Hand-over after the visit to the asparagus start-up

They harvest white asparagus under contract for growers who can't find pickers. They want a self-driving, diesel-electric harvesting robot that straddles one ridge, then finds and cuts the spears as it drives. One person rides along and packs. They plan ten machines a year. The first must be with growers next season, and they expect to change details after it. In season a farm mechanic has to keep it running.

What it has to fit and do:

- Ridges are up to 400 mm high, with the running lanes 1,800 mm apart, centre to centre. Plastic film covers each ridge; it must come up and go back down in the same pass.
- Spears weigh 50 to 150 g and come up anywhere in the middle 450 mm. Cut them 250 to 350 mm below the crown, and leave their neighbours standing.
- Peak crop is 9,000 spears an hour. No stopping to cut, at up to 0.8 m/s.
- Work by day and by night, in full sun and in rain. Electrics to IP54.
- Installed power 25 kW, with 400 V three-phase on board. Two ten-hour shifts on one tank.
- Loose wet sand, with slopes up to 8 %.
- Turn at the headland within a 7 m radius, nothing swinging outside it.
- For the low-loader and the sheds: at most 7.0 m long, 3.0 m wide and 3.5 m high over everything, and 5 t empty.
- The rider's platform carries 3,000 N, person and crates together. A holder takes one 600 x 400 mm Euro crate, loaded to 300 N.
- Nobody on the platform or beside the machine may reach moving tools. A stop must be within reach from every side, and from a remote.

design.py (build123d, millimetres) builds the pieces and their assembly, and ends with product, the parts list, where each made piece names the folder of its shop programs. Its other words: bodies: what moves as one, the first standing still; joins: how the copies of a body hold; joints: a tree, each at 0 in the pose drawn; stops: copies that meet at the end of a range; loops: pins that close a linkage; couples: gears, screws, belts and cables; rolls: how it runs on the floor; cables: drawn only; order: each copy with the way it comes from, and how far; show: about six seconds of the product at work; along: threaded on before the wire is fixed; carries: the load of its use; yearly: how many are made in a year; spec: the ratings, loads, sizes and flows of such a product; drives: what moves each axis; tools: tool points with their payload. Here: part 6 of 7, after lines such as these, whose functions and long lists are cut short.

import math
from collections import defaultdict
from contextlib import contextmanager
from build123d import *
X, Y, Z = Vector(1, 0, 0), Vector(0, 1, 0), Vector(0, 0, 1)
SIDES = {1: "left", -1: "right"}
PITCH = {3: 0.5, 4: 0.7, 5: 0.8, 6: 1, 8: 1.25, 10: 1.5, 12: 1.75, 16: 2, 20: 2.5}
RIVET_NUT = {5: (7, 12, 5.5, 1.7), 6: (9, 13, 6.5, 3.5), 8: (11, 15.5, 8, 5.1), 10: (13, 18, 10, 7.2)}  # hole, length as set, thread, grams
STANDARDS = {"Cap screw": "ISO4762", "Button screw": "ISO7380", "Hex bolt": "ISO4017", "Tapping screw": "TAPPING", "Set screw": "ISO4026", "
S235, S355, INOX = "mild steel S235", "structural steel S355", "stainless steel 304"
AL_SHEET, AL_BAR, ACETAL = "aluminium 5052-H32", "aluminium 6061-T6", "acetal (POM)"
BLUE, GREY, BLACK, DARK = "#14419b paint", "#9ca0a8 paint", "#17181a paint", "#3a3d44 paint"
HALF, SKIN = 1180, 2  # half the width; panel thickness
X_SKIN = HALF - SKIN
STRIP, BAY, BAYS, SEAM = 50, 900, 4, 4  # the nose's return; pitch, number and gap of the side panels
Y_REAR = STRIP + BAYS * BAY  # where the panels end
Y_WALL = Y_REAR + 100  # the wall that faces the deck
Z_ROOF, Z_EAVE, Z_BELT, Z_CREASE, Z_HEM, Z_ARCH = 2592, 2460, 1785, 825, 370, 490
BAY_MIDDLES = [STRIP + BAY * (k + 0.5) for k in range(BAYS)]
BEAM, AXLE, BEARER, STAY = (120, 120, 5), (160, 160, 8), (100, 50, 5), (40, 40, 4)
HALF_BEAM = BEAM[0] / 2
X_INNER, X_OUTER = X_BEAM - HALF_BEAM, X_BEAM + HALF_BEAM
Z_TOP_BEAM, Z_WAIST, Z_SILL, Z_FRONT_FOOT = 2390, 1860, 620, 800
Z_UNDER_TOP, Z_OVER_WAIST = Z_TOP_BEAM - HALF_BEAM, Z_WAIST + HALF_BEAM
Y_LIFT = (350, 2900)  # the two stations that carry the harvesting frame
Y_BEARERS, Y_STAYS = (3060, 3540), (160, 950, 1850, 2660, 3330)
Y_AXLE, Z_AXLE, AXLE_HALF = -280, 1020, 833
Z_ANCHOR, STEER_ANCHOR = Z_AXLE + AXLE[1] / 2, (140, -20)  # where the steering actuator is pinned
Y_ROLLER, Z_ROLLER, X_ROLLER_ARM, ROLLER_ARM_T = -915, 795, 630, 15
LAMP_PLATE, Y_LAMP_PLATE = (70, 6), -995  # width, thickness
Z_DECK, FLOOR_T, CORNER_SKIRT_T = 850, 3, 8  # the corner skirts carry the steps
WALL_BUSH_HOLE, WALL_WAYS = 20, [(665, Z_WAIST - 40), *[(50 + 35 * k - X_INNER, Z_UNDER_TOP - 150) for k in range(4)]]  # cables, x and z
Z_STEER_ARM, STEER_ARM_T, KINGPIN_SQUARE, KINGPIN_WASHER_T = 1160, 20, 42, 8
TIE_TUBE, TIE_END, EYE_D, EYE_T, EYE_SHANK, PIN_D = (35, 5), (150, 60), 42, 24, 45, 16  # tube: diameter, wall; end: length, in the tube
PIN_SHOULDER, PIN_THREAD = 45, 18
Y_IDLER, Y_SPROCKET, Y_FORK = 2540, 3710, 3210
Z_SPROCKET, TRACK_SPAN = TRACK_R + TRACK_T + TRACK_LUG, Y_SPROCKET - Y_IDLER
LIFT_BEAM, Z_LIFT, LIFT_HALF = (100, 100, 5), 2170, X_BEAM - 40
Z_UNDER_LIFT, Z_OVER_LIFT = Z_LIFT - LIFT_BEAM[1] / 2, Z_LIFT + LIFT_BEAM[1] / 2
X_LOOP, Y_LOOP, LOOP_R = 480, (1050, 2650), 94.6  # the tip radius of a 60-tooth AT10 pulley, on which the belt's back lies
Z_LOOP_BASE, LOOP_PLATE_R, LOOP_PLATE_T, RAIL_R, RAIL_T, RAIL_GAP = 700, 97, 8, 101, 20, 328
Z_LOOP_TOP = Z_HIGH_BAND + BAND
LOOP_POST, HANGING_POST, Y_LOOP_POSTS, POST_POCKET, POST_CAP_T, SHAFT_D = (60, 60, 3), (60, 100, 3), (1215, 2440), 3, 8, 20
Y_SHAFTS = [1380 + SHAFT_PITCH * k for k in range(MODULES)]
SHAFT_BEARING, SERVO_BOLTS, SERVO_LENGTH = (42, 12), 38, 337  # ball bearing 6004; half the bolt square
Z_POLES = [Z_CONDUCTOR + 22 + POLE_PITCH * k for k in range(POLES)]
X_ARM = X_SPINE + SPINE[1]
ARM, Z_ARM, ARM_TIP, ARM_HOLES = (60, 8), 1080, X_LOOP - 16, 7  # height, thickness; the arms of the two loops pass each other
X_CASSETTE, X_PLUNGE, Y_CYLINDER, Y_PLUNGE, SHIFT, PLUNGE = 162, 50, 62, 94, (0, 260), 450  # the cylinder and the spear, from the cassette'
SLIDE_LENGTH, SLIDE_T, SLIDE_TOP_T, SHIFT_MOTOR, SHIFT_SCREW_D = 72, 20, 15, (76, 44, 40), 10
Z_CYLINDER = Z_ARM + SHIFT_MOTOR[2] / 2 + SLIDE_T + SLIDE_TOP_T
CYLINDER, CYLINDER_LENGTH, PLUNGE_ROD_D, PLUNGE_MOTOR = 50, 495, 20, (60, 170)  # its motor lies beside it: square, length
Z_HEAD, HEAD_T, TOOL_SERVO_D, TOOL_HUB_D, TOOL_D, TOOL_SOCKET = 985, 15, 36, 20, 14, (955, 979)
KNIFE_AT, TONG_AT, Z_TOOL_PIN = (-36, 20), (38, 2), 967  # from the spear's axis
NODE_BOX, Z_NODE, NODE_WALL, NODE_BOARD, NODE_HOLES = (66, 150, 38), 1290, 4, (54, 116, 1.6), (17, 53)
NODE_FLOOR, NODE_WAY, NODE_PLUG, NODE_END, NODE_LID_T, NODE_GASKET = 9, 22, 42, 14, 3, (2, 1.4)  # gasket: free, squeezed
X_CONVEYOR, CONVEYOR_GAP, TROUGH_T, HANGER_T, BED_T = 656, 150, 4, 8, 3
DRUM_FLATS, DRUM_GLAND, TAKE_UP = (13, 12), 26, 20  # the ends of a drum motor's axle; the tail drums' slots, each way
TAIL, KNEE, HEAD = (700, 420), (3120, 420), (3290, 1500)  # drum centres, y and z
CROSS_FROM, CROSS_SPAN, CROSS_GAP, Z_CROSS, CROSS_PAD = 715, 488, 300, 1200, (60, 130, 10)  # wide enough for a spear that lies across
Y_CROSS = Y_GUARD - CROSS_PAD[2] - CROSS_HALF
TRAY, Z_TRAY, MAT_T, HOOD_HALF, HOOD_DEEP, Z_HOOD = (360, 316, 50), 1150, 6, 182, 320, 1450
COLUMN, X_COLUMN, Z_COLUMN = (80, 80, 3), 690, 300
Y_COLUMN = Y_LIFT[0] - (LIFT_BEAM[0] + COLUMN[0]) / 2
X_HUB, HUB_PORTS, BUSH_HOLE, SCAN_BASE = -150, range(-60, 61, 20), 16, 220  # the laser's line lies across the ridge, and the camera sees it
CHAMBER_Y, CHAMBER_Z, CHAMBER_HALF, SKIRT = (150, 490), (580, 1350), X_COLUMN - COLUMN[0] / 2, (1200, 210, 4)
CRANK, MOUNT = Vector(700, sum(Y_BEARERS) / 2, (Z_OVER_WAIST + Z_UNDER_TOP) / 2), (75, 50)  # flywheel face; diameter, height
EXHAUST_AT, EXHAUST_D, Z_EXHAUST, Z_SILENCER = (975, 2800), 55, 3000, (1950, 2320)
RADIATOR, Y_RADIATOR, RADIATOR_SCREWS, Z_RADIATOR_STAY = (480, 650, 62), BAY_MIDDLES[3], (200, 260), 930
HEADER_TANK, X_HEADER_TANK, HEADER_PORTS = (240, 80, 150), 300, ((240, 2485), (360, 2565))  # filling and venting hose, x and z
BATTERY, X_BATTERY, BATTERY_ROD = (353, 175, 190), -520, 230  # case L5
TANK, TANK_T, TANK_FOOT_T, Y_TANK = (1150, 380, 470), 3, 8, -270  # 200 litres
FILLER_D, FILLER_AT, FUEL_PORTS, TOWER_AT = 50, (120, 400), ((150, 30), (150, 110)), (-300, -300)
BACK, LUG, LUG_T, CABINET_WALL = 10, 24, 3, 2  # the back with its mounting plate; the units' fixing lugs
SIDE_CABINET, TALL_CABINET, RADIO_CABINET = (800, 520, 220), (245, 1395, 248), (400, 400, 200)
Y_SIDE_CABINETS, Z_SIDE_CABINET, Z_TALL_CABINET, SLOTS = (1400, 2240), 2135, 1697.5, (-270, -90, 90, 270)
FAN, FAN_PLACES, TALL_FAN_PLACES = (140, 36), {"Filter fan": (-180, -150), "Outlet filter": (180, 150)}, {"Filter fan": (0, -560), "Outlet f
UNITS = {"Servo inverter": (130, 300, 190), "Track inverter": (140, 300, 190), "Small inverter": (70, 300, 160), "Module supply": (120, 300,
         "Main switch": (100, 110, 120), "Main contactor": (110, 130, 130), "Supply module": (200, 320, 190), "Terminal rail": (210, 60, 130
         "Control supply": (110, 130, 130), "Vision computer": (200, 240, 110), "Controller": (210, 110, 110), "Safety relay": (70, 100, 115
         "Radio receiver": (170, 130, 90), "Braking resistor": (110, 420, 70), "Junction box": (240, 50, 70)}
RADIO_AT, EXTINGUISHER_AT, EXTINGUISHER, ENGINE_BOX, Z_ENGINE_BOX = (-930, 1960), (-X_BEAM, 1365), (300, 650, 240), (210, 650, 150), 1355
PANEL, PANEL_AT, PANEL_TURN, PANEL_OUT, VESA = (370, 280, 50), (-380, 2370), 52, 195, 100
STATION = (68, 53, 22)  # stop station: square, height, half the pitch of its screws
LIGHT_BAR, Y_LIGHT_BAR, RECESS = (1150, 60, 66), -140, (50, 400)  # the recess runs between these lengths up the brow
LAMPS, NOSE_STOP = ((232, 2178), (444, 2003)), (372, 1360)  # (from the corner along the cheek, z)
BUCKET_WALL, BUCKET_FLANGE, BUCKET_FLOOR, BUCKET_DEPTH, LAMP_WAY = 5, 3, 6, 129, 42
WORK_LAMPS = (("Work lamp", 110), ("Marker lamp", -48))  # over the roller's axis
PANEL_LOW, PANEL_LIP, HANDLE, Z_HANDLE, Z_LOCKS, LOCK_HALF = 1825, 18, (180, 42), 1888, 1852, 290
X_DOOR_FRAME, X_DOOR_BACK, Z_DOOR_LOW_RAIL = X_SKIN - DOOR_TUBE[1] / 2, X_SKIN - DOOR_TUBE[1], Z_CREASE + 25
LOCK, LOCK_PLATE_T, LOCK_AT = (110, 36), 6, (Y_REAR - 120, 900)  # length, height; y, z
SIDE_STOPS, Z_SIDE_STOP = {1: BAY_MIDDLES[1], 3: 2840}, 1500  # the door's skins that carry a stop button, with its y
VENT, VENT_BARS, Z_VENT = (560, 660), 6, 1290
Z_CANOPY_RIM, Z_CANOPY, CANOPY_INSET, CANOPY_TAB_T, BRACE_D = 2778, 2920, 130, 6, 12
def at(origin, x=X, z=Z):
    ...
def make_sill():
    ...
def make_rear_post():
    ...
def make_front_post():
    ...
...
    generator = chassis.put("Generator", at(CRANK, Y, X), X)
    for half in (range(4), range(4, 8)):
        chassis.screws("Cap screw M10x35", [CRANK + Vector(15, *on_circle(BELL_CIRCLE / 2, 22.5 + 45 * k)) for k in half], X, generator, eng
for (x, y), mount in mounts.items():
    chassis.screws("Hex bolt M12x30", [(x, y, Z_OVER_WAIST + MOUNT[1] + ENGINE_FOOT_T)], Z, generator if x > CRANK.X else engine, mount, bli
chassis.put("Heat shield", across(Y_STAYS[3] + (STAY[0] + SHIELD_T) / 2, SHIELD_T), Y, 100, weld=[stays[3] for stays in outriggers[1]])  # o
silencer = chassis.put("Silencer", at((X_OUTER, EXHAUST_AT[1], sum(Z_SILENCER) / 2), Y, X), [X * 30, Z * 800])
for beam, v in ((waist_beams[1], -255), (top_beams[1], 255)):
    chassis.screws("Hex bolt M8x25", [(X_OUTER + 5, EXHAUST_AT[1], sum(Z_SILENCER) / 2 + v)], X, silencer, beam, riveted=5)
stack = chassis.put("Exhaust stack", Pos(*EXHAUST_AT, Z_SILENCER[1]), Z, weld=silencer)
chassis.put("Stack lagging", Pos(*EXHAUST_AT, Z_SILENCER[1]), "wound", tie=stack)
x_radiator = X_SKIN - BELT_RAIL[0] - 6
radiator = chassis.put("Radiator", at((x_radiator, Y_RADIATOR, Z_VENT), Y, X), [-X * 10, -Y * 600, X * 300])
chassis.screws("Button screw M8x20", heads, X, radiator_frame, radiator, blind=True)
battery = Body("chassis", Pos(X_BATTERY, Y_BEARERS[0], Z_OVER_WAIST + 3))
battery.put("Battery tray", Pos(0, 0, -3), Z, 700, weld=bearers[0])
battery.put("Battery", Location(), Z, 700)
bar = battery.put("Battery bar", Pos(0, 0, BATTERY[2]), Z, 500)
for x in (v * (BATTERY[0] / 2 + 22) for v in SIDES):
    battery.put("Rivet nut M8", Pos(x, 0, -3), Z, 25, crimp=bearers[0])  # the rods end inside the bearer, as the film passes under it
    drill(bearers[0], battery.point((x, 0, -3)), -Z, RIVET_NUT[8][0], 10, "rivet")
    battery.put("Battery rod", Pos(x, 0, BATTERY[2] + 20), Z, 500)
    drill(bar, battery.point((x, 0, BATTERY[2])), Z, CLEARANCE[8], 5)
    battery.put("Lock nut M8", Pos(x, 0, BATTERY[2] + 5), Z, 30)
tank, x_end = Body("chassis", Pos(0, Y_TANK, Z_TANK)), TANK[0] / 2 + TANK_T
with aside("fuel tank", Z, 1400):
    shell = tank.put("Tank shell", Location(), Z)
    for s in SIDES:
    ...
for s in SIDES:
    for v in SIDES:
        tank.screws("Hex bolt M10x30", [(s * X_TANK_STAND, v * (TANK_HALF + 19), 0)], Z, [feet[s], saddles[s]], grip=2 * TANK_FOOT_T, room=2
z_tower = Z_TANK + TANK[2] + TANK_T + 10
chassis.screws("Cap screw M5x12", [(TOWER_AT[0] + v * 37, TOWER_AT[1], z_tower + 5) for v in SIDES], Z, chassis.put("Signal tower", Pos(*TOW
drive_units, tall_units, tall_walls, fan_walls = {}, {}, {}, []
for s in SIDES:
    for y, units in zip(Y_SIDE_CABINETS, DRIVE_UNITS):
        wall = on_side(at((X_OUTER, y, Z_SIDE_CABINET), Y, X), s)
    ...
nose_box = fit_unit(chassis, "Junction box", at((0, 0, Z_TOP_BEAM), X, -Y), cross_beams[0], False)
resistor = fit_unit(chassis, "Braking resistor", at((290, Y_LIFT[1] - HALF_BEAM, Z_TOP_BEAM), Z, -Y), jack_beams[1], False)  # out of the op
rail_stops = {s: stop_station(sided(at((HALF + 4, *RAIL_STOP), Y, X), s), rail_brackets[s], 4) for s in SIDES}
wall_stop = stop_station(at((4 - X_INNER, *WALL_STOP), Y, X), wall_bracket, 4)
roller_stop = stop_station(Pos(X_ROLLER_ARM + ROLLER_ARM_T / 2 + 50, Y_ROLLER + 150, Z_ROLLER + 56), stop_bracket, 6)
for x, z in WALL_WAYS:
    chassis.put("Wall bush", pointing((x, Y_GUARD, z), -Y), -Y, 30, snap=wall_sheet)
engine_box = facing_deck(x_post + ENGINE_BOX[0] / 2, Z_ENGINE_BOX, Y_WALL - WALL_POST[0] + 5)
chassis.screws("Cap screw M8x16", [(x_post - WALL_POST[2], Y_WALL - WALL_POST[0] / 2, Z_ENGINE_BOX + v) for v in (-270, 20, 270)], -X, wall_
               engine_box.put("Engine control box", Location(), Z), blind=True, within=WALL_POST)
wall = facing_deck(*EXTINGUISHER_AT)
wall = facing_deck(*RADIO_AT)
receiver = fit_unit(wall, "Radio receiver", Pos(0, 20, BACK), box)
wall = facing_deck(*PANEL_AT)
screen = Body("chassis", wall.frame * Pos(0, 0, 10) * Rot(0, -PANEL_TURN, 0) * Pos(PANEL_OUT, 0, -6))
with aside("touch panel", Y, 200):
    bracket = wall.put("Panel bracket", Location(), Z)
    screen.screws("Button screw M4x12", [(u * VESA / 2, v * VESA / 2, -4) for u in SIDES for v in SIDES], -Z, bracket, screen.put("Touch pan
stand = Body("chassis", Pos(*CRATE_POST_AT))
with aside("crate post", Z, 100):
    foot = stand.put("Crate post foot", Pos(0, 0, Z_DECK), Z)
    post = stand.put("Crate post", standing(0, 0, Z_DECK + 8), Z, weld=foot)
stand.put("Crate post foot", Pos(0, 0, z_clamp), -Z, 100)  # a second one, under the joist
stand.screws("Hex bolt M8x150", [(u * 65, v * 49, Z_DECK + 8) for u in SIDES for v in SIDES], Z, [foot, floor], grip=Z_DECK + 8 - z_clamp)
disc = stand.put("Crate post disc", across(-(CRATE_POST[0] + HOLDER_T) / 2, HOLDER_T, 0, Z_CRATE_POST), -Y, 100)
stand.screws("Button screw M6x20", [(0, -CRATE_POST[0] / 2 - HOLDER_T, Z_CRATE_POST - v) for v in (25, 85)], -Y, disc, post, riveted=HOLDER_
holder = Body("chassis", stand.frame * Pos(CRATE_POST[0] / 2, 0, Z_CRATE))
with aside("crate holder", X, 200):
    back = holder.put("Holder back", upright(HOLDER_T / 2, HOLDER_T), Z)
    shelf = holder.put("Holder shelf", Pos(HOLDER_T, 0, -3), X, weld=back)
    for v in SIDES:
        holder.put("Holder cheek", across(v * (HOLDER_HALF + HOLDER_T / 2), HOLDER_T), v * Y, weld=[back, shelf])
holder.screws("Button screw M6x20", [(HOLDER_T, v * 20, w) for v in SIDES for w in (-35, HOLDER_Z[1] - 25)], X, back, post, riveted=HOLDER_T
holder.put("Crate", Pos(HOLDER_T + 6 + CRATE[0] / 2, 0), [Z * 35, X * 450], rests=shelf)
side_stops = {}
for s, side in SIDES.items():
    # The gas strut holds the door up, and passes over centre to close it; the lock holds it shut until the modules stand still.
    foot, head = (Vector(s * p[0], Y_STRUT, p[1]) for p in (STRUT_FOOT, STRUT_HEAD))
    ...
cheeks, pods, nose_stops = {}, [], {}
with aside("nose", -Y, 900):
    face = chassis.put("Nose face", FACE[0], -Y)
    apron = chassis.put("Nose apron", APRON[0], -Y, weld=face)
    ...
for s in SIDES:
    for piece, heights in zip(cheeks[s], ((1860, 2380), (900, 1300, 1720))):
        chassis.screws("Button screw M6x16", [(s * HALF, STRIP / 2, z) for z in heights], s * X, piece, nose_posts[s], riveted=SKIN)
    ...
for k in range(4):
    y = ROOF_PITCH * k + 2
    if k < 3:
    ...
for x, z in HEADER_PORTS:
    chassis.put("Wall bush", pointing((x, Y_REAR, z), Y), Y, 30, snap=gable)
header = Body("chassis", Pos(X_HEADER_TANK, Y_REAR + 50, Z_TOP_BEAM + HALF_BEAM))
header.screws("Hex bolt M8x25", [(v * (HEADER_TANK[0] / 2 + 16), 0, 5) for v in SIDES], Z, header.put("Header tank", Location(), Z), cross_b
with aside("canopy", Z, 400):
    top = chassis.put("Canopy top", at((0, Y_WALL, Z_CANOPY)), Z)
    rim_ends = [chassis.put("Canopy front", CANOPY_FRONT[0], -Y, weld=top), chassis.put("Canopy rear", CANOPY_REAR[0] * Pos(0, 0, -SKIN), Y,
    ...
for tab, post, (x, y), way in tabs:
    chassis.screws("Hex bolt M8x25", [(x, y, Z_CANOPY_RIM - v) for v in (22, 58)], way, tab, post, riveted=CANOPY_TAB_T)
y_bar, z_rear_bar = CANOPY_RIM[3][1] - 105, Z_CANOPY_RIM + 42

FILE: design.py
rear_bar = chassis.put("Light bar", at((0, y_bar, z_rear_bar), -X), Y)
for s in SIDES:
    chassis.screws("Button screw M6x16", [(s * (LIGHT_BAR[0] / 2 + CANOPY_TAB_T), y_bar + v, z_rear_bar - 12) for v in (-12, 12)], s * X, rear_tabs[s], rear_bar, blind=True)
rain_cap = chassis.put("Rain cap", Pos(*EXHAUST_AT, Z_EXHAUST), Z, 60)
chassis.set_screw("Set screw M6x8", (EXHAUST_AT[0] + EXHAUST_D / 2, EXHAUST_AT[1], Z_EXHAUST - 15), X, rain_cap)

# ---------------------------------------------------------------- Upper panels
for s, side in SIDES.items():
    for k, y in enumerate(BAY_MIDDLES):
        wall = on_side(at((X_SKIN, y, PANEL_LOW), Y, X), s)
        with aside(f"{side} panel {k + 1}", s * X, 100):
            panel = wall.put("Upper panel", Location(), Z)
            handle = wall.put("Panel handle", Pos(0, Z_HANDLE - PANEL_LOW, SKIN), Z)
            wall.screws("Button screw M6x12", [(u * HANDLE[0] / 2, Z_HANDLE - PANEL_LOW, 0) for u in (-1, 1)], -Z, panel, handle, blind=True)
        wall.screws("Button screw M6x16", [(u * (LOCK_HALF + 50), Z_EAVE - 35 - PANEL_LOW, SKIN) for u in (-1, 1)], Z, panel, eave_rails[s], riveted=SKIN)
        wall.screws("Button screw M8x20", [(u * LOCK_HALF, Z_LOCKS - PANEL_LOW, SKIN) for u in (-1, 1)], Z, panel, belt_rails[s], riveted=SKIN)


# ---------------------------------------------------------------- Cables and hoses
# They are tied to the beams every 400, and the hoses have worm clips; ties and clips are left off
def cable(d, *way, finish="black rubber"):
    """A run through corners, each rounded. A body in the list owns the corners after it, which are in its frame."""
    body, corners_of = chassis, []
    for item in way:
        if isinstance(item, Body):
            body = item
        else:
            corners_of.append((body.name, body.point(item)))
    points, through = [point for _, point in corners_of], []
    legs_of = [b - a for a, b in zip(points, points[1:])]
    for k, (name, point) in enumerate(corners_of):
        before, after = legs_of[max(k - 1, 0)], legs_of[min(k, len(legs_of) - 1)]
        room = min(4 * d, before.length * (0.95 if k == 1 else 0.49), after.length * (0.95 if k == len(points) - 2 else 0.49))
        marks = [(point, before)] if k in (0, len(points) - 1) else [(point - before.normalized() * room, before), (point + after.normalized() * room, after)]
        through += [[name, [round(v, 1) for v in mark], [round(v, 3) for v in leg.normalized()]] for mark, leg in marks]
    CABLES.append({"d": d, "finish": finish, "through": through})


def socket_of(unit, end, along=0, out=70):
    """A plug on the upper (1) or lower (-1) face of a unit."""
    return unit.point((along, end * unit.high, out))


def rise(start, z, *onward):
    """Straight up or down from a plug, then on; None keeps that coordinate."""
    points = [Vector(start), Vector(start.X, start.Y, z)]
    for step in onward:
        points.append(Vector(*[old if new is None else new for old, new in zip(points[-1], step)]))
    return points


def past_units(s, start, end):
    """Up a tall cabinet, between its units and its door."""
    return [*rise(start, start.Z + 45, along_y(tall_walls[s].point((0, 0, TALL_CABINET[2] - 26)).Y), along_z(end.Z - 45), (end.X, end.Y, None)), end]


def along_x(x):
    return x, None, None


def along_y(y):
    return None, y, None


def along_z(z):
    return None, None, z


ORANGE, EARTH, Z_LANE, Z_LOW_LANE, X_DROP = "#e87018 rubber", "#9ab820 rubber", Z_TOP_BEAM + HALF_BEAM + 25, Z_BELT - 25, X_INNER - 50
power_rail, control_rail, CLEAR_OF_GABLE = tall_units[1][-1], tall_units[-1][-1], 117

for s in SIDES:
    for lower, upper in zip(tall_units[s], tall_units[s][1:]):
        cable(16 if s > 0 else 8, socket_of(lower, 1, 20), socket_of(upper, -1, 20))
    cable(12, *past_units(s, socket_of(tall_units[s][0], 1, 85, 60), socket_of(tall_units[s][-1], -1, 85, 60)))
    chain = [unit for (side, duty), unit in drive_units.items() if side == s]
    for first, second in zip(chain, chain[1:]):
        start, end = socket_of(first, -1, s * 22, 110), socket_of(second, -1, -s * 22, 110)
        cable(14, *rise(start, start.Z - (75 if (end.Y - STRIP) // BAY == (start.Y - STRIP) // BAY else 190), along_y(end.Y)), end)
    feed, bus = socket_of(chain[-1], 1, 0, 40), socket_of(chain[-1], 1, -s * 40, 110)
    # The left feed and bus keep inboard of the exhaust.
    x_feed, x_bus, y_past = (X_DROP + 40, X_DROP + 15, Y_STAYS[3] - 40) if s > 0 else (feed.X, -1035, 2700)
    cable(18, *rise(socket_of(power_rail, 1, -s * 60 - 20, 75), Z_LANE + 55, along_y(3420 - 20 * s), along_x(x_feed), along_y(y_past), (feed.X, feed.Y, None)), feed)
    cable(9, *rise(socket_of(control_rail, 1, 20 - 15 * s, CLEAR_OF_GABLE), Z_LANE + 20, along_y(3160 - 20 * s), along_x(x_bus), along_y(y_past - 20), (bus.X, bus.Y, None)), bus)

    # Drives
    start = socket_of(drive_units[s, "track"], -1, s * 40, 50)
    cable(16, *rise(start, Z_LOW_LANE, along_y(Y_REAR - 200), along_z(Z_SILL + 110), (s * 700, Y_REAR - 100, None), (None, Y_SPROCKET, 520), along_z(Z_SPROCKET + 104)), finish=ORANGE)
    start, x_axle = socket_of(drive_units[s, "conveyor"], -1, 0, 25), s * (X_CONVEYOR + CONVEYOR_GAP / 2 + DRUM_GLAND)
    cable(8, *rise(start, Z_LOW_LANE - 25, along_y(3150), (s * 820, None, 1250), along_y(HEAD[0])), lift, (s * 820, *HEAD), (x_axle, *HEAD), finish=ORANGE)
    start, x_drum, y_drum = socket_of(drive_units[s, "cross conveyor"], -1, 0, 75), s * (CROSS_FROM - CROSS_SPAN), Y_CROSS - CROSS_GAP / 2 - DRUM_GLAND
    cable(8, *rise(start, Z_LOW_LANE - 50, along_y(3475), along_x(x_drum), (None, y_drum - 26, Z_HOOD + 40), along_z(Z_CROSS), along_y(y_drum)), finish=ORANGE)
    y_jack = Y_LIFT[0] - 130 if s > 0 else Y_LIFT[1] - 70
    cable(9, *rise(socket_of(drive_units[s, "jack"], 1), Z_LANE + 37, along_y(y_jack), along_x(s * 50)), finish=ORANGE)
    z_servo = Z_LOOP_TOP + LOOP_PLATE_T + SERVO_LENGTH
    for k, y in enumerate(Y_SHAFTS):
        start = socket_of(drive_units[s, "first servos" if k < 3 else "last servos"], 1, s * 30 * (k % 3 - 1))
        cable(11, *rise(start, Z_LANE, along_x(s * X_DROP), along_z(Z_UNDER_TOP), (None, y, Z_LIFT - 100), along_z(Z_WAIST), along_x(s * (X_LOOP + 120))),
              lift, (s * (X_LOOP + 120), y, Z_UNDER_LIFT - 25), (s * X_LOOP, y, Z_UNDER_LIFT - 25), (s * X_LOOP, y, z_servo), finish=ORANGE)
    y = FEED_HOLE[0]
    cable(14, *rise(socket_of(drive_units[s, "modules"], 1, s * 30), Z_LANE, along_x(s * X_DROP), along_z(Z_UNDER_TOP), (None, y, Z_LIFT - 100), along_z(Z_WAIST), along_x(s * (X_LOOP + 120))),
          lift, (s * (X_LOOP + 120), y, Z_UNDER_LIFT - 25), (s * X_LOOP, y, Z_UNDER_LIFT - 25), (s * X_LOOP, y, Z_POLES[-1]), (s * (X_LOOP + LOOP_POST[0] / 2), y + 45, Z_POLES[0]))

    # Lamps and stop buttons of the nose, and of the deck's rails
    for k, pod in enumerate(pods[:2] if s > 0 else pods[2:]):
        end = max((pod.point(-LAMP_AXIS * 59 + Y * v * LAMP_WAY) for v in SIDES), key=lambda p: p.Z)
        cable(6, *rise(socket_of(nose_box, -1, s * (110 - 20 * k), 55), end.Z + 70, along_x(end.X - s * 100), (end.X, -20, end.Z)), end)
    button = nose_stops[s]
    cable(6, *rise(socket_of(nose_box, -1, s * 70, 40), 1900, along_x(s * 700), along_z(NOSE_STOP[1])), button, (0, 0, -120), (0, 0, -40))
    # The side door's two buttons are wired in a chain, with some slack at the hinge.
    (first, second), (y_first, y_second) = side_stops[s], SIDE_STOPS.values()
    leaf = Body(first.name)
    cable(6, *rise(socket_of(nose_box, -1, s * 90, 10), 1920, along_x(s * 910), along_y(400), along_x(s * 1120), along_z(1735)),
          leaf, (s * 1140, 400, Z_SIDE_STOP), (s * 1140, y_first - 60, Z_SIDE_STOP), first, (0, -5, -70), (0, -5, -40))
    cable(6, first, (0, 5, -40), (0, 5, -70), leaf, (s * 1140, y_first + 60, Z_SIDE_STOP + 5), (s * 1140, y_second - 60, Z_SIDE_STOP + 5), second, (0, 5, -70), (0, 5, -40))
    x_lamp, y_lamp, (z_work, z_marker) = s * (X_ROLLER_ARM + 42), Y_LAMP_PLATE - LAMP_PLATE[1], (Z_ROLLER + v for _, v in WORK_LAMPS)
    down_the_arm = [along_y(Y_AXLE - AXLE[0] / 2 - 20), along_z(Z_AXLE - 45)]
    cable(6, *rise(socket_of(nose_box, -1, s * 50, 20), 1880, along_x(s * 660), along_z(1300), *down_the_arm, (None, -600, None), (x_lamp, Y_ROLLER + 60, z_work + 70), (None, y_lamp + 50, z_work)), (x_lamp, y_lamp, z_work))
    cable(5, (x_lamp, y_lamp, z_work - 20), (x_lamp, y_lamp + 40, z_work - 20), (x_lamp, y_lamp + 40, z_marker), (x_lamp, y_lamp, z_marker))
    start, end = socket_of(tall_units[s][0], -1, -55), rail_stops[s].point((0, -STATION[0] / 2, 15))
    cable(6, *rise(start, Z_DECK + 30, (s * 1090, Y_WALL, None), along_y(end.Y - 120), (s * 1150, end.Y, Z_DECK + 120), along_z(end.Z - 160), (end.X, None, end.Z - 80)), end)
    x_lock, y_lock = s * (X_DOOR_BACK + 12), LOCK_AT[0] - LOCK[0] / 2
    cable(6, *rise(socket_of(tall_units[s][0], -1, -85 if s < 0 else -25), LOCK_AT[1], along_y(y_lock - 55), along_x(x_lock), along_y(y_lock)))

low_rail, main_switch, *contactors = tall_units[1][:4]
cable(10, *past_units(1, socket_of(main_switch, 1, -35, 60), socket_of(power_rail, -1, -85, 60)))
for k, contactor in enumerate(contactors):
    coil = contactor.point((UNITS["Main contactor"][0] / 2, 0, 25))
    cable(5, *rise(socket_of(low_rail, 1, 80 + 15 * k, 25), coil.Z), coil)
for wall in fan_walls:
    u, v = FAN_PLACES["Filter fan"]
    cable(4, wall, (u, v, SIDE_CABINET[2] + CABINET_WALL), (u, v, 150), (u, v - 30, 140), (SLOTS[1], v - 30, 140), (SLOTS[1], v, 140))
for wall in tall_walls.values():
    u, v = TALL_FAN_PLACES["Filter fan"]
    cable(4, wall, (u, v, TALL_CABINET[2] + CABINET_WALL), (u, v, 190), (u, v - 30, 190), (u, v - 30, BACK + UNITS["Terminal rail"][2]))
end = engine_box.point((0, -ENGINE_BOX[1] / 2, 95))
cable(6, *rise(socket_of(low_rail, -1, 40, 100), Z_DECK + 90, along_y(end.Y), along_x(end.X)), end)  # the stop circuit, to the engine's fuel valve

# Earth: the generating set stands on rubber, and the harvesting frame runs in plastic bushes
studs = {name: foot + way * 20 for name, (foot, way, _) in EARTH_POINTS.items()}
cable(8, *rise(studs["engine"], CRANK.Z - 80, along_y(CRANK.Y - 110)), finish=EARTH)
cable(8, *rise(socket_of(low_rail, -1, 70), studs["cabinet"].Z, (studs["cabinet"].X, studs["cabinet"].Y - 60, None)), studs["cabinet"], finish=EARTH)
cable(8, studs["frame"], studs["frame"] + Y * 250, lift, LIFT_EARTH + Y * 280, LIFT_EARTH + Y * 20, finish=EARTH)

end = roller_stop.point((0, STATION[0] / 2, 15))
cable(6, *rise(socket_of(nose_box, -1, 30, 20), 1860, along_x(end.X), along_z(1300), *down_the_arm, (None, -620, None), (None, end.Y + 50, end.Z)), end)
cable(6, *rise(socket_of(nose_box, -1, -30, 55), z_tower + 60, (TOWER_AT[0], TOWER_AT[1] + 90, None), along_y(TOWER_AT[1] + 12)))
cable(8, socket_of(nose_box, 1, 0, 45), (0, -45, Z_TOP_BEAM + 45), (0, Y_LIGHT_BAR + 70, RECESS_FLOOR.Z - 20), (0, Y_LIGHT_BAR + 70, z_bar), (0, Y_LIGHT_BAR + LIGHT_BAR[1] / 2, z_bar))
cable(12, *rise(socket_of(control_rail, 1, -50, CLEAR_OF_GABLE), Z_LANE + 70, along_y(3300), along_x(-900), along_y(260), along_x(-640), (None, 170, Z_LANE), along_y(-35), along_z(Z_TOP_BEAM), along_x(-UNITS["Junction box"][0] / 2)))
end = socket_of(control_rail, 1, -25, CLEAR_OF_GABLE)
cable(12, *rise(socket_of(power_rail, 1, -20, 110), Z_LANE - 8, along_y(3470), along_x(X_DROP), along_y(3590), along_x(-X_DROP), along_y(3470),
                along_x(end.X), along_y(end.Y)), end)
actuator = Body(ram_case.name, at((*STEER_ANCHOR, Z_STEER_ARM + STEER_ARM_T + EYE_T / 2), Vector(RAM_PIN) - Vector(STEER_ANCHOR)))
cable(10, *rise(socket_of(drive_units[1, "modules"], -1, 0, 45), Z_LOW_LANE, along_y(200), along_z(1300), along_y(-30), (620, -45, 1250)), actuator, (400, -78, 11), (270, -78, 11), finish=ORANGE)

# Scanning chamber
z_roof, y_lamp_way = CHAMBER_Z[1] + 3, y_middle + 90
ports = [Vector(X_HUB, y_middle + y, z_roof + 31) for y in HUB_PORTS]
cable(9, *rise(socket_of(control_rail, 1, -75, CLEAR_OF_GABLE), Z_LANE + 10, along_y(3280), along_x(-915), (None, 3100, Z_LANE + 85), along_y(620), along_x(-X_DROP + 90), along_z(1500), along_x(-450)),
      lift, (-450, 620, 1720), (X_HUB, ports[6].Y, 1720), ports[6])
for port, v, high in zip(ports, (-1, 1), (70, 80)):
    cable(6, lift, *rise(port, z_roof + 160, (0, y_middle + v * SCAN_BASE / 2, None), along_z(z_roof + high)))
for s, lamp_port, sensor_port in zip(SIDES, ports[4:6], ports[2:4]):
    cable(6, lift, *rise(lamp_port, z_roof + 90, (s * 300, y_lamp_way, None), along_z(CHAMBER_Z[1] - 25), along_y(y_middle + 45)))
    cable(6, lift, *rise(sensor_port, z_roof + 200, (s * (CHAMBER_HALF + 15), Y_COLUMN + 70, None), along_z(CHAMBER_Z[0] - 60), (s * (CHAMBER_HALF - 25), None, Z_COLUMN + 130),
                         along_z(Z_COLUMN + 50), along_y(Y_COLUMN + 15)))

# Deck
z_way = WALL_WAYS[1][1]
for k, (d, *onward) in enumerate((
        (6, wall_stop, (0, -90, 15), (0, -STATION[0] / 2, 15)),
        (8, (WALL_WAYS[2][0], Y_WALL + 80, z_way + 20), receiver, (0, 220, 70), (0, receiver.high, 70)),
        (8, (WALL_WAYS[3][0], Y_WALL + 12, z_way + 70), (WALL_WAYS[3][0], Y_WALL + 12, Z_CANOPY - 30), (-500, y_bar - 90, Z_CANOPY - 30), (-500, y_bar - 90, z_rear_bar),
         (-500, y_bar - LIGHT_BAR[1] / 2, z_rear_bar)),
        (8, screen, (0, -PANEL[1] / 2 - 50, 20), (0, -PANEL[1] / 2, 20)))):
    start = socket_of(control_rail, 1, 95 - 12 * k, CLEAR_OF_GABLE)
    cable(d, *rise(start, Z_LANE + 12 * k, along_y(3445), along_x(WALL_WAYS[k + 1][0]), along_y(3605), along_z(z_way), along_y(Y_WALL - 10)), *onward)
end = socket_of(resistor, -1, 0, 35)
cable(12, *rise(socket_of(power_rail, 1, 20, 30), Z_LANE + 95, along_y(3480), along_x(700), along_y(end.Y), along_z(end.Z)), end)

# Generating set
crank = Body("chassis", Pos(CRANK))
end = socket_of(low_rail, -1)
cable(22, *rise(CRANK + Vector(240, -180, 45), CRANK.Z + 180, along_x(1105), along_z(Z_BELT + 15), (1040, 3470, None), along_z(Z_DECK - 30), (end.X, end.Y + 40, None), (end.X, end.Y, Z_DECK + 110)), end)
for v, z in ((-1, 50), (1, 10)):
    cable(14, *rise(battery.point((v * 150, 62, BATTERY[2])), CRANK.Z + 80 + 20 * v, (None, CRANK.Y + 150, None), (-100, None, Z_OVER_WAIST + 40 + z), along_x(130)), crank, (-400, 150, z), (-280, 150, z),
          finish="#b02018 rubber" if v > 0 else "black rubber")
cable(12, *rise(engine_box.point((0, ENGINE_BOX[1] / 2, 60)), WALL_WAYS[0][1], along_y(Y_REAR - 30), along_x(560), along_z(CRANK.Z + 180)), crank, (-140, 110, 180))
cable(8, crank, (-330, -160, 67), (-330, -160, -275), (-200, -190, -275), chassis, (900, CRANK.Y - 200, 1700), (x_radiator - 190, Y_RADIATOR, 1500), (x_radiator - 190, Y_RADIATOR, Z_VENT), (x_radiator - RADIATOR[2] - 65, Y_RADIATOR, Z_VENT))
x, (z_foot, z_head) = x_radiator - RADIATOR[2] / 2, (Z_VENT + v * RADIATOR[1] / 2 for v in (-1, 1))
for y, *onward in ((-60, (x, Y_RADIATOR - 150, 1760), (x, Y_RADIATOR - 150, z_head)),
                   (60, (x, Y_RADIATOR + 275, 1760), (x, Y_RADIATOR + 275, z_foot - 105), (x, Y_RADIATOR + 150, z_foot - 105), (x, Y_RADIATOR + 150, z_foot))):
    cable(32, crank, (-430, y * 1.3, 90), (-600, y * 1.3, 90), (-600, y / 3, -225), chassis, (540, CRANK.Y + y / 3, CRANK.Z - 225), (700, CRANK.Y + y / 3, 1750), *onward)
for (x, z), d, (along, y, high) in zip(HEADER_PORTS, (12, 8), ((-430, 85, 165), (-425, 0, 300))):  # to the water pump, and from the head
    cable(d, (x, header.point((0, -HEADER_TANK[1] / 2, 0)).Y, z), (x, Y_REAR - 80, z), (200, CRANK.Y + 200, z), (200, CRANK.Y + y, z), crank, (200 - CRANK.X, y, high), (along, y, high))
cable(45, crank, (-200, -155, 270), (-200, -290, 270), chassis, (700, CRANK.Y - 290, 2200), (EXHAUST_AT[0], CRANK.Y - 290, 2200), (EXHAUST_AT[0], EXHAUST_AT[1] + 75, 2200), finish="stainless steel")  # lagged
for k, port in enumerate(FUEL_PORTS):
    cable(12, tank.point((x_end + 40, *port)), tank.point((x_end + 150 + 20 * k, *port)), (x_end + 150 + 20 * k, Y_TANK + port[0], Z_WAIST + 20 + 20 * k), (X_INNER - 10, 160, Z_WAIST + 20 + 20 * k),
          (X_INNER - 10, 2750, Z_WAIST + 20 + 20 * k), (X_INNER - 10, 2950, Z_WAIST - 40 + 15 * k), (530 + 40 * k, 3140, Z_WAIST - 40), (530 + 40 * k, 3140, CRANK.Z - 20), (530 + 40 * k, CRANK.Y - 110, CRANK.Z - 20))

# Modules: the arch takes up the side shift, and the upright loop the plunge
for carrier, cassette, plunge, node in MODULE_BODIES.values():
    y_way, (x_near, x_far) = Y_CYLINDER - CYLINDER / 2 - NODE_WAY, (X_PLUNGE + v * NODE_HOLES[0] for v in (-1, 1))
    z_motor, y_motor, z_arch = Z_CYLINDER + CYLINDER_LENGTH - PLUNGE_MOTOR[1], Y_CYLINDER - CYLINDER / 2 - 5 - PLUNGE_MOTOR[0], Z_CYLINDER + CYLINDER_LENGTH
    y_plug, x_rise = Y_CYLINDER - CYLINDER / 2 - NODE_FLOOR - NODE_BOARD[2] - 1, X_ARM + 30
    plugs = {(x, v): [(x, y_way, Z_NODE + v * NODE_PLUG), (x, y_plug, Z_NODE + v * NODE_PLUG)] for x in (x_near, x_far) for v in SIDES}
    for d, y, z, x, *onward in ((7, y_motor - 22, Z_COLLECTOR + 10, x_near, (x_near, y_motor - 22, z_motor - 25), (x_near, y_way, z_motor - 25), *plugs[x_near, 1]),
                                (9, y_motor - 38, Z_COLLECTOR - 10, x_far, (x_far, y_motor - 38, z_motor + 40), (x_far, y_motor, z_motor + 40))):
        cable(d, carrier, (X_ARM + 5, 0, z), (x_rise, 0, z), (x_rise, y, Z_NODE), (x_rise, y, z_motor), cassette, (x_rise - X_CASSETTE, y, z_arch), (x, y, z_arch), *onward)
    cable(5, cassette, *plugs[x_far, 1][::-1], (x_far, y_way, z_motor))
    cable(5, cassette, *plugs[x_near, -1][::-1], (x_near, y_way, Z_COLLECTOR), (0, 0, Z_COLLECTOR), (0, 0, Z_ARM + SHIFT_MOTOR[2] / 2))
    z_plug, x_loop, y_loop = Z_HEAD + HEAD_T + 60, 2 * X_PLUNGE + 32, Y_PLUNGE + 70
    cable(5, cassette, *plugs[x_far, -1][::-1], *rise(Vector(x_far, y_way, Z_NODE - NODE_PLUG), Z_COLLECTOR, along_x(x_loop), along_y(y_loop), along_z(z_motor + 20), along_x(X_PLUNGE + KNIFE_AT[0]))[1:],
          plunge, (KNIFE_AT[0], 70, z_plug), (KNIFE_AT[0], KNIFE_AT[1] + 16, z_plug))
    z_plug -= 35
    cable(5, plunge, (KNIFE_AT[0], KNIFE_AT[1] + TOOL_SERVO_D / 2, z_plug), (KNIFE_AT[0], 60, z_plug), (TONG_AT[0], 60, z_plug), (TONG_AT[0], TONG_AT[1] + TOOL_SERVO_D / 2, z_plug))


# What each piece is made of, or bought as
PIECES = {
    **{name: {"bought": standard + " " + name.split(",")[0].split()[-1]} for name in PLACES for kind, standard in STANDARDS.items() if name.startswith(kind)},

    **{f"Rivet nut M{d}": {"bought": f"blind rivet nut M{d}, countersunk head, knurled, sheet 3-5.5, steel", "material": "steel", "finish": "zinc steel", "grams": grams,
                           "threads": [{"male": False, "d": d, "pitch": PITCH[d], "from": [0, 0, thread - length], "to": [0, 0, -length]}]}
       for d, (_, length, thread, grams) in RIVET_NUT.items()},
    **bought("earth weld stud M8 with lug and flange nut", "steel", "steel", {"Earth stud": 18}),
    **made(S355, BLUE, "Sill", "Rear post", "Front post", "Waist beam left", "Waist beam right", "Top beam", "Cross beam", "Jack beam", "Engine bearer", "Sill diagonal", "Axle stub", "Axle beam",
           "Axle ear", "Kingpin housing", "Steering anchor", "Anchor post", "Fork bridge", "Fork cheek", "Roller arm", "Deck beam", "Deck joist"),
    **made(S235, BLUE, "Film lug", "Outrigger", "Rear outrigger", "Belt rail", "Eave rail", "Nose post", "Side post", "Wall post", "Canopy post", "Roof stool",
           "Tank stand", "Tank saddle", "Lamp plate", "Stop bracket", "Door stop", "Door check", "Strut post", "Post gusset", "Toe board", "Radiator frame", "Radiator stay", "Heat shield",
           "Side rail", "Knee bar", "Rail foot", "Guard end", "Guard bar", "Guard post", "Rail bracket", "Step lug", "Step stringer", "Step tread"),
    **made(S235, GREY, "Deck floor", "Side skirt", "Corner skirt", "Rear skirt"),
    **made(S235, BLACK, "Wall sheet", "Tray hood", "Hood back"),
    **made("PC", "clear", "Wall pane"),
    **bought("conveyor roller 50 x 1540 with two guide flanges, sealed bearings and an axle tapped M10", "steel", "zinc steel", {"Film roller axle": 3900, "Film roller shell": 4700}),
    **bought("push-in cable bush for a 20 mm hole, sheet 2", "rubber EPDM", "black rubber", {"Wall bush": 3}),
    **made(S355, BLUE, "Leg cheek", "Leg crown", "Hub plate", "Kingpin", "Steering arm", "Tie rod", "Tie rod plug"),
    **made(S235, BLUE, "Leg back"),
    **made(S355, "zinc steel", "Kingpin cap", "Kingpin washer", "Fork shim"),
    **made(S355, "steel", "Cone spacer"),
    **made("felt", "#8a8a86 fabric", "Kingpin dust ring"),
    **bought("grease nipple M8, straight", "steel", "zinc steel", {"Grease nipple": 5}, threads=[{"male": True, "d": 8, "pitch": 1.25, "from": [0, 0, 0], "to": [0, 0, -7]}]),
    "Jam nut": {"bought": "ISO4035 M16"},
    **made(S355, DARK, "Inner track plate", "Outer track plate", "Track spacer", "Tension lug", "Fork pad"),
    **made("wear steel 450 HB", BLACK, "Sprocket"),
    **made(S235, BLACK, "Roller tube", "Roller disc", "Roller shaft"),
    **made(ACETAL, "#ecebe4 plastic", "Film glide"),
    **bought("single-row taper roller bearing 30212 (60 x 110 x 23.75)", "bearing steel 100Cr6", "ground steel", {"Taper bearing cup": 300, "Taper bearing cone": 580}),
    **bought("shaft seal 75 x 110 x 10", "rubber NBR", "black rubber", {"Kingpin seal": 90}),
    **bought("flanged stub axle with sealed taper roller hub, 6 bolts on 205, 1800 kg", "steel", BLUE, {"Stub axle": 9000, "Wheel hub": 13000}),
    **bought("wheel 300/60-15.5: flotation tyre on a steel rim, 1500 kg", "steel", "#b9bdc4 paint", {"Rim": 18000}),
    **bought("wheel 300/60-15.5: flotation tyre on a steel rim, 1500 kg", "rubber NR", "#2b2826 rubber", {"Tyre": 32000}),
    **bought("rod end M16, lined", "steel", "zinc steel", {"Rod end": 210}, threads=[{"male": True, "d": 16, "pitch": 2, "from": [30, 0, 0], "to": [EYE_SHANK + 25, 0, 0]}]),
    **bought("shoulder screw ISO 7379, 16 x 45, M12, class 12.9", "steel", "zinc steel", {"Steering pin": 120}, threads=[{"male": True, "d": 12, "pitch": 1.75, "from": [0, 0, 0], "to": [0, 0, -PIN_THREAD]}]),
    **bought("electric linear actuator 48 V 450 W, 10 kN, 45 mm/s, stroke 290, with brake and absolute encoder", "aluminium", DARK, {"Steering actuator": 8500, "Steering actuator rod": 2000}),
    **bought("rubber track 230 x 72 x 51 with steel cores", "rubber NR", "#222224 rubber", {"Rubber track": 72000}, flexible=True),
    **bought("track idler 410 with sealed bearings", "steel", BLACK, {"Track idler axle": 2800, "Track idler": 23000}),
    **bought("track roller 120 with sealed bearings", "steel", BLACK, {"Road wheel axle": 1700, "Road wheel": 8000}),
    **bought("asynchronous gear motor for a track, 400 V 120 Hz 4.5 kW, 75:1, 900 N m, with encoder and 30 N m brake", "cast iron", BLACK, {"Track gearmotor": 48000, "Track gearmotor hub": 24000}),
    **bought("oval flange bearing unit UCFL 206 with set screw", "cast iron", DARK, {"Bearing unit housing": 620, "Bearing unit insert": 320}),
    **made(S355, BLUE, "Lift beam", "Loop beam", "Guide ear"),
    **made(S355, "zinc steel", "Tie plate"),
    **made("hardened shaft steel", "chrome", "Guide column"),
    **made(INOX, "stainless steel", "Loop base", "Loop top", "Band post", "Rail post", "Hanging post", "Post cap", "Idler axle", "Drive shaft", "Belt keeper", "Keeper rod",
           "Spine", "Roller shelf", "Arm plate", "Arm end", "Belt dog", "Spade", "Spade rib", "Spade foot", "Shaft steady", "Tong shaft", "Tong jaw"),
    **made("stainless steel 420", "ground steel", "Blade"),
    **made("alloy steel 42CrMo4", "chrome", "Knife shaft"),  # from quenched and tempered bar
    **made(AL_BAR, "#39415c anodised aluminium", "Loop rail"),
    **made(AL_BAR, "aluminium", "Slide top", "Tool head"),
    **made(AL_SHEET, "aluminium", "Node lid"),
    **made(ACETAL, "#ecebe4 plastic", "Slide shoe"),
    **made("ASA", "#c4c5c4 plastic", "Node box"),
    **made("foam", "black rubber", "Node gasket"),  # closed-cell EPDM
    **made("FR4", "green plastic", "Node board"),
    "Loop tie rod": {"bought": f"ROD M16x{TIE_LENGTH:.0f}"},
    **bought("parallel key 6 x 6 x 28, DIN 6885 form A", "steel C45", "ground steel", {"Shaft key": 8}),
    **bought("long-thread cable gland M16 x 1.5 x 12, cable 4.5 to 10 mm, nylon, IP68", "PA6", "black plastic", {"Cable gland": 6}, threads=[{"male": True, "d": 16, "pitch": -1.5, "from": [0, 0, 0], "to": [0, 0, -12]}]),
    **bought("push-in cable bush for a 20 mm hole", "rubber EPDM", "black rubber", {"Feed bush": 3}),
    "Shaft bearing outer ring": {"bought": "BEARING 6004"},
    "Shaft bearing inner ring": {"bought": "BEARING 6004"},
    **bought("flanged polymer bush 40 x 44 x 30", "PA6", "#4a4c50 plastic", {"Guide bush": 13}),
    **bought("worm screw jack 10 kN with lead screw Tr20x4, motor 400 V 370 W, encoder and end switches", "steel", DARK, {"Screw jack": 14000, "Jack spindle": 1900, "Jack nut": 900}),
    **bought("timing pulley AT10, 60 teeth, 25 wide, no flanges, bore 20, with set screw thread", "aluminium", "aluminium", {"Drive pulley": 1500}),
    **bought("idler pulley AT10, 60 teeth, 25 wide, flanged, on two sealed bearings 6005", "aluminium", "aluminium", {"Belt idler": 1000}),
    **bought("timing belt AT10, 25 wide, 3800 long, matched set, polyurethane with steel cords, fabric back, false tooth and pin joint", "TPU", "#d9d6b4 plastic", {"Module belt": 600}, flexible=True),
    **bought("synchronous servo gearmotor 400 V 1 kW, planetary 10:1, 40 N m, with 4.5 N m spring brake, multiturn absolute encoder and keyed hollow shaft", "aluminium", "#8d9096 paint",
             {"Loop servo": 6400, "Loop servo hub": 400}),
    **bought("conductor rail, 6 poles, 48 V 80 A and bus, bent to an oval", "PVC", "#4b4a4a plastic", {"Conductor rail": 6500}),
    **bought("current collector, 6 poles, 48 V 40 A, with two sockets fused 25 A and 10 A", "PA6", "black plastic", {"Collector": 220}),
    **bought("track roller 26 x 12 with M10 stud, sealed, stainless", "stainless steel 420", "stainless steel", {"Track roller": 58},
             threads=[{"male": True, "d": 10, "pitch": 1.5, "from": [0, 0, 0], "to": [0, 0, 12]}]),
    **bought("rotating-nut servo 48 V 150 W with floating nut, lead screw 10 x 10, drive and absolute encoder", "aluminium", "black paint", {"Shift motor": 670}),
    **bought("rotating-nut servo 48 V 150 W with floating nut, lead screw 10 x 10, drive and absolute encoder", INOX, "stainless steel", {"Shift screw": 200}),
    **bought("electric ball screw cylinder with guide unit and parallel servo 48 V 500 W, stroke 450, 900 N, with drive, encoder, brake and scrapers", "aluminium", "aluminium",
             {"Plunge cylinder": 5200, "Plunge rod": 4500}),
    **bought("plain polymer bush 14 x 16 x 10, for dirt and water", "PA6", "#4a4c50 plastic", {"Steady bush": 0.6}),
    **bought("large washer ISO 7093, 6", INOX, "stainless steel", {"Blade washer": 2.8}),
    **bought("planetary servo gearmotor 48 V 60 W, 50:1, 4 N m, with drive, encoder and tool socket", "steel", DARK, {"Tool servo": 400, "Tool servo socket": 90}),
    **bought("detent pin 4 x 20", INOX, "stainless steel", {"Detent pin": 5}),
    **made(S235, BLUE, "Trough side", "Elevator side", "Trough bed", "Trough funnel", "Elevator bed", "Elevator cover", "Elevator lip"),
    **made(INOX, "stainless steel", "Conveyor hanger", "Cross side", "Cross bed", "Cross lid", "Cross pad", "Spear tray", "Chamber column left", "Chamber column right", "Skirt strip"),
    **made(S235, BLACK, "Chamber shell", "Chamber back", "Chamber roof"),
    **made("rubber EPDM", "black rubber", "Chamber skirt", "Tray mat"),
    **made(ACETAL, "#ecebe4 plastic", "Hold down wheel"),
    **bought("food conveyor belt 144 wide with sidewalls and cleats, spliced in place", "TPU", "#2f68c4 plastic", {"Conveyor belt": 7000}, flexible=True),
    **bought("food conveyor belt 294 wide, spliced in place", "TPU", "#2f68c4 plastic", {"Cross belt": 1300}, flexible=True),
    **bought("drum motor 80, 400 V 120 W, geared 30:1, 0.4 m/s, with encoder", INOX, "stainless steel", {"Drum motor stator": 2600, "Drum motor shell": 1300}),
    **bought("conveyor idler drum 80 with sealed bearings", INOX, "stainless steel", {"Idler drum axle": 450, "Idler drum shell": 1000}),
    **bought("drum motor 80 x 296, 400 V 120 W, geared 30:1, 0.4 m/s, with encoder", INOX, "stainless steel", {"Cross motor stator": 3400, "Cross motor shell": 2200}),
    **bought("conveyor idler drum 80 x 296 with sealed bearings", INOX, "stainless steel", {"Cross idler axle": 1000, "Cross idler shell": 2200}),
    **bought("shoulder screw ISO 7379, 10 x 20, M8", INOX, "stainless steel", {"Hold down screw": 27}, threads=[{"male": True, "d": 8, "pitch": 1.25, "from": [0, 0, 0], "to": [0, 0, -13]}]),
    **bought("push-in cable bush for a 16 mm hole", "rubber EPDM", "black rubber", {"Cable bush": 2}),
    **bought("colour camera, Ethernet, 24 V 5 W, IP67", "aluminium", "black paint", {"Camera": 450}),
    **bought("line laser 24 V 2 W, IP67", "aluminium", "black paint", {"Line laser": 200}),
    **bought("ultrasonic distance sensor 24 V, IP67", "PBT-GF30", "#e0b020 plastic", {"Ridge sensor": 90}),
    **bought("sensor hub with seven M12 ports, Ethernet, 24 V, IP67", "PA6-GF30", "black plastic", {"Sensor hub": 220}),
    **made(S235, BLACK, "Tank shell", "Tank end", "Tank port end", "Tank baffle", "Tank foot", "Tower pad", "Filler pipe"),
    **made(S235, BLUE, "Battery tray"),
    **made(INOX, "stainless steel", "Battery bar"),
    **made(S235, "#55575a paint", "Exhaust stack"),
    **bought("diesel engine 25 kW at 3000 rpm, 3 cylinders, water cooled, SAE 5, with starter, alternator and air filter", "cast iron", "#4a4d52 paint", {"Diesel engine": 175000}),
    **bought("single-bearing generator 400 V three-phase 28 kVA, SAE 5, with foot", "steel", DARK, {"Generator": 125000}),
    "Battery rod": {"bought": f"ROD M8x{BATTERY_ROD}"},
    "Engine mount": {"bought": "anti-vibration mount 75 x 50, M12 stud and socket", "material": "steel", "finish": "black paint", "grams": 460,
                     "threads": [{"male": True, "d": 12, "pitch": 1.75, "from": [0, 0, 0], "to": [0, 0, -20]}, {"male": False, "d": 12, "pitch": 1.75, "from": [0, 0, MOUNT[1]], "to": [0, 0, MOUNT[1] - 21]}]},
    **bought("insulated double-shell exhaust silencer 150 x 370 with strap", "steel", "#55575a paint", {"Silencer": 8000}),
    **bought("glass-fibre exhaust wrap, 650 C, wound 10 thick and bound with stainless wire", "glass", "#b8b6ae fabric", {"Stack lagging": 150}),
    **bought("coolant header tank 2.5 l with pressure cap and level switch", "aluminium", "aluminium", {"Header tank": 1400}),
    **bought("exhaust rain cap 55", "steel", "#2c2c2e paint", {"Rain cap": 350}),
    **bought("radiator 480 x 650 with electric fan 12 V 250 W", "aluminium", "black paint", {"Radiator": 19000}),
    **bought("starter battery 12 V 95 Ah, lead-acid", "PP", "black plastic", {"Battery": 23000}),
    **bought("weld-on filler neck 50 with vented cap", "steel", "zinc steel", {"Filler cap": 320}),
    **bought("weld-on hose tail 11", "steel", "zinc steel", {"Fuel union": 40}),
    **bought("signal tower 70, four tiers, 24 V 8 W", "PC", "#d8502a plastic", {"Signal tower": 700}),
    **bought("steel enclosure 800 x 520 x 220 with mounting plate and cable entry frames, IP65", "steel", "#c9cbc8 paint", {"Side cabinet": 19000}),
    **bought("gasketed cover 800 x 520", "steel", "#c9cbc8 paint", {"Side cabinet door": 6500}),
    **bought("steel enclosure 245 x 1395 x 250 with mounting plate and cable entry frames, IP65", "steel", "#9b9580 paint", {"Power cabinet": 21000}),
    **bought("gasketed cover 245 x 1395", "steel", "#9b9580 paint", {"Power cabinet door": 5400}),
    **bought("screened steel enclosure 245 x 1395 x 250 with mounting plate and cable entry frames, IP65", "steel", "#a4a5a8 paint", {"Control cabinet": 21000}),
    **bought("screened gasketed cover 245 x 1395", "steel", "#a4a5a8 paint", {"Control cabinet door": 5400}),
    **bought("filter fan 24 V 6 W, 60 m3/h, IP54", "ABS", "#c9cbc8 plastic", {"Filter fan": 380}),
    **bought("outlet filter 140, IP54", "ABS", "#c9cbc8 plastic", {"Outlet filter": 160}),
    **bought("three-axis servo inverter 560 V DC, 3 x 4 A, with safe torque off", "aluminium", DARK, {"Servo inverter": 4800}),
    **bought("inverter 560 V DC, 7.5 kW 16 A, with brake output and safe torque off", "aluminium", DARK, {"Track inverter": 5600}),
    **bought("inverter 560 V DC, 0.75 kW 2.4 A, with safe torque off", "aluminium", DARK, {"Small inverter": 2100}),
    **bought("converter 560 V DC to 48 V 80 A, with current limit", "aluminium", "aluminium", {"Module supply": 5500}),
    **bought("main switch with fuses, 400 V 50 A, three poles", "PA6", "#c9cbc8 plastic", {"Main switch": 1100}),
    **bought("door-coupled rotary handle for a main switch, lockable, with shaft, IP65", "PA6", "#c8281e plastic", {"Main switch handle": 180}),
    **bought("safety contactor 400 V 50 A, coil 24 V", "PA6", "#77797c plastic", {"Main contactor": 1100}),
    **bought("supply module 400 V to 560 V DC, 25 kW, with filter and brake chopper", "aluminium", DARK, {"Supply module": 9500}),
    **bought("terminal blocks and circuit breakers on 35 mm rail", "PA6", "#9a9c9e plastic", {"Terminal rail": 1200}),
    **bought("power supply 400 V three-phase to 24 V 40 A", "aluminium", "aluminium", {"Control supply": 1500}),
    **bought("fanless vision computer 24 V 120 W", "aluminium", "black paint", {"Vision computer": 4500}),
    **bought("PLC with motion control, input and output slices and gateway, 24 V 30 W", "PC", DARK, {"Controller": 1100}),
    **bought("two-channel safety relay 24 V", "PA6", "#e8c020 plastic", {"Safety relay": 350}),
    **bought("braking resistor 27 ohm 1 kW, IP65", "aluminium", "aluminium", {"Braking resistor": 4200}),
    **bought("junction box with fused M12 ports, 24 V, IP67", "PA6-GF30", "black plastic", {"Junction box": 550}),
    **made(S235, BLACK, "Panel bracket"),
    **made(S235, BLUE, "Crate post disc"),
    **made(INOX, "stainless steel", "Crate post", "Crate post foot", "Holder back", "Holder cheek", "Holder shelf"),
    **bought("Euro crate 600 x 400 x 230", "HDPE", "#1f7a48 plastic", {"Crate": 1900}, prop=True),
    **bought("engine control box 12 V with key switch, display and fuses, IP65", "steel", "#9b9580 paint", {"Engine control box": 9000}),
    **bought("fire extinguisher 6 kg in a vehicle box", "PP", "#d8323c plastic", {"Extinguisher box": 13500}),
    **bought("steel enclosure 400 x 400 x 200 with mounting plate and cable entry frames, IP65", "steel", "#d5d8dc paint", {"Radio cabinet": 7500}),
    **bought("gasketed cover 400 x 400 with window", "steel", "#d5d8dc paint", {"Radio cabinet door": 1700}),
    **bought("gasketed cover 400 x 400 with window", "PC", "clear", {"Radio cabinet pane": 280}),
    **bought("radio remote control receiver 24 V with two-channel stop output and outside aerial", "PA6", "#d8c020 plastic", {"Radio receiver": 900}),
    **bought("touch panel 15 inch, 24 V 25 W, VESA 100, IP65", "aluminium", "black paint", {"Touch panel": 4200}),
    **bought("emergency stop button in a box 68 x 68, 2 NC, IP65", "PC", "#f0b020 plastic", {"Stop station": 140}),
    **bought("emergency stop button in a box 68 x 68, 2 NC, IP65", "PA6", "#c8281e plastic", {"Stop station mushroom": 15}),
    **made(S235, BLUE, "Nose face", "Brow", "Temple", "Upper cheek left", "Upper cheek right", "Roof sheet", "Engine roof", "Gable", "Upper panel",
           "Canopy top", "Canopy front", "Canopy front corner", "Canopy side", "Canopy rear corner", "Canopy rear", "Canopy tab", "Canopy front tab", "Canopy rear tab", "Canopy brace"),
    **made(S235, GREY, "Nose apron", "Nose rib", "Lower cheek left", "Lower cheek right"),
    **made(S235, BLACK, "Chin", "Grille", "Recess floor", "Recess end"),
    **made(AL_SHEET, GREY, "Front skin left", "Front skin right", "Middle skin", "Arch skin left", "Arch skin right", "Rear skin left", "Rear skin right", "Vent frame", "Strut lug", "Door check arm"),
    **made("aluminium 6063-T6", GREY, "Door top rail", "Door low rail", "Door rib", "Door stile"),
    **made(AL_BAR, GREY, "Strut boss"),
    **made("PC", "#62646e plastic", "Window"),
    **made(AL_SHEET, DARK, "Window trim"),
    **made("rubber EPDM", "black rubber", "Window seal"),
    **made(AL_BAR, "#10306f paint", "Lamp bucket"),
    **made(AL_SHEET, "#10306f paint", "Bucket flange", "Bucket floor"),
    **bought("LED light bar 24 V 200 W, 1150 long", "aluminium", "aluminium", {"Light bar": 4500}),
    **bought("round LED headlamp 125, 24 V 30 W", "aluminium", "chrome", {"Headlamp": 750}),
    **bought("oval LED work lamp 24 V 24 W", "aluminium", "chrome", {"Work lamp": 550}),
    **bought("oval LED marker lamp 24 V 9 W", "aluminium", "chrome", {"Marker lamp": 220}),
    **bought("emergency stop button 22 mm, 2 NC, with guard collar", "PA6", "#f0b020 plastic", {"Nose stop button": 90},
             threads=[{"male": True, "d": 22, "pitch": 1, "from": [0, 0, 0], "to": [0, 0, -40]}]),
    **bought("emergency stop button 22 mm, 2 NC, with guard collar", "PA6", "#c8281e plastic", {"Nose stop mushroom": 20}),
    **bought("lock nut M22x1", "PA6", "black plastic", {"Stop button nut": 3}, threads=[{"male": False, "d": 22, "pitch": 1, "from": [0, 0, 0], "to": [0, 0, 6]}]),
    **bought("bridge handle 180, tapped M6", "PA6-GF30", "black plastic", {"Panel handle": 85}),
    **bought("woven stainless wire mesh, 2 mm", INOX, "#55585c paint", {"Vent mesh": 600}),
    **bought("butt hinge 80, stainless", INOX, GREY, {"Hinge frame leaf": 130, "Hinge door leaf": 85}),
    **bought("gas spring 14/28, stroke 250, 1300 N, with eyes and locking tube", "steel", "black paint", {"Gas strut tube": 560, "Gas strut rod": 760}),
    **bought("magnetic guard lock 24 V 6 W, 500 N, 30 N without current, with two safety outputs, IP67", "PA6-GF30", "#c8281e plastic", {"Door lock": 380}),
    **bought("coded armature for a magnetic guard lock", "steel", "zinc steel", {"Door lock plate": 180}),
    **bought("shoulder screw ISO 7379, 10 x 10, M8", "steel", "zinc steel", {"Strut screw": 20},
             threads=[{"male": True, "d": 8, "pitch": 1.25, "from": [0, 0, 0], "to": [0, 0, -13]}]),
}

if __name__ == "__main__":
    assembly = Compound(children=[
        *copies("Sill", make_sill()),  # Sill
        *copies("Rear post", make_rear_post()),  # Rear post
        *copies("Waist beam left", make_waist_beam_left()),  # Waist beam left
        *copies("Sill diagonal", make_sill_diagonal()),  # Sill diagonal
        *copies("Film lug", make_film_lug()),  # Film lug
        *copies("Front post", make_front_post()),  # Front post
        *copies("Top beam", make_top_beam()),  # Top beam
        *copies("Cross beam", make_cross_beam()),  # Cross beam
        *copies("Jack beam", make_jack_beam()),  # Jack beam
        *copies("Engine bearer", make_engine_bearer()),  # Engine bearer
        *copies("Waist beam right", make_waist_beam_right()),  # Waist beam right
        *copies("Axle stub", make_axle_stub()),  # Axle stub
        *copies("Axle beam", make_axle_beam()),  # Axle beam
        *copies("Steering anchor", make_steering_anchor()),  # Steering anchor
        *copies("Anchor post", make_anchor_post()),  # Anchor post
        *copies("Kingpin housing", make_kingpin_housing()),  # Kingpin housing
        *copies("Axle ear", make_axle_ear()),  # Axle ear
        *copies("Tank stand", make_tank_stand()),  # Tank stand
        *copies("Tank saddle", make_tank_saddle()),  # Tank saddle
        *copies("Roller arm", make_roller_arm()),  # Roller arm
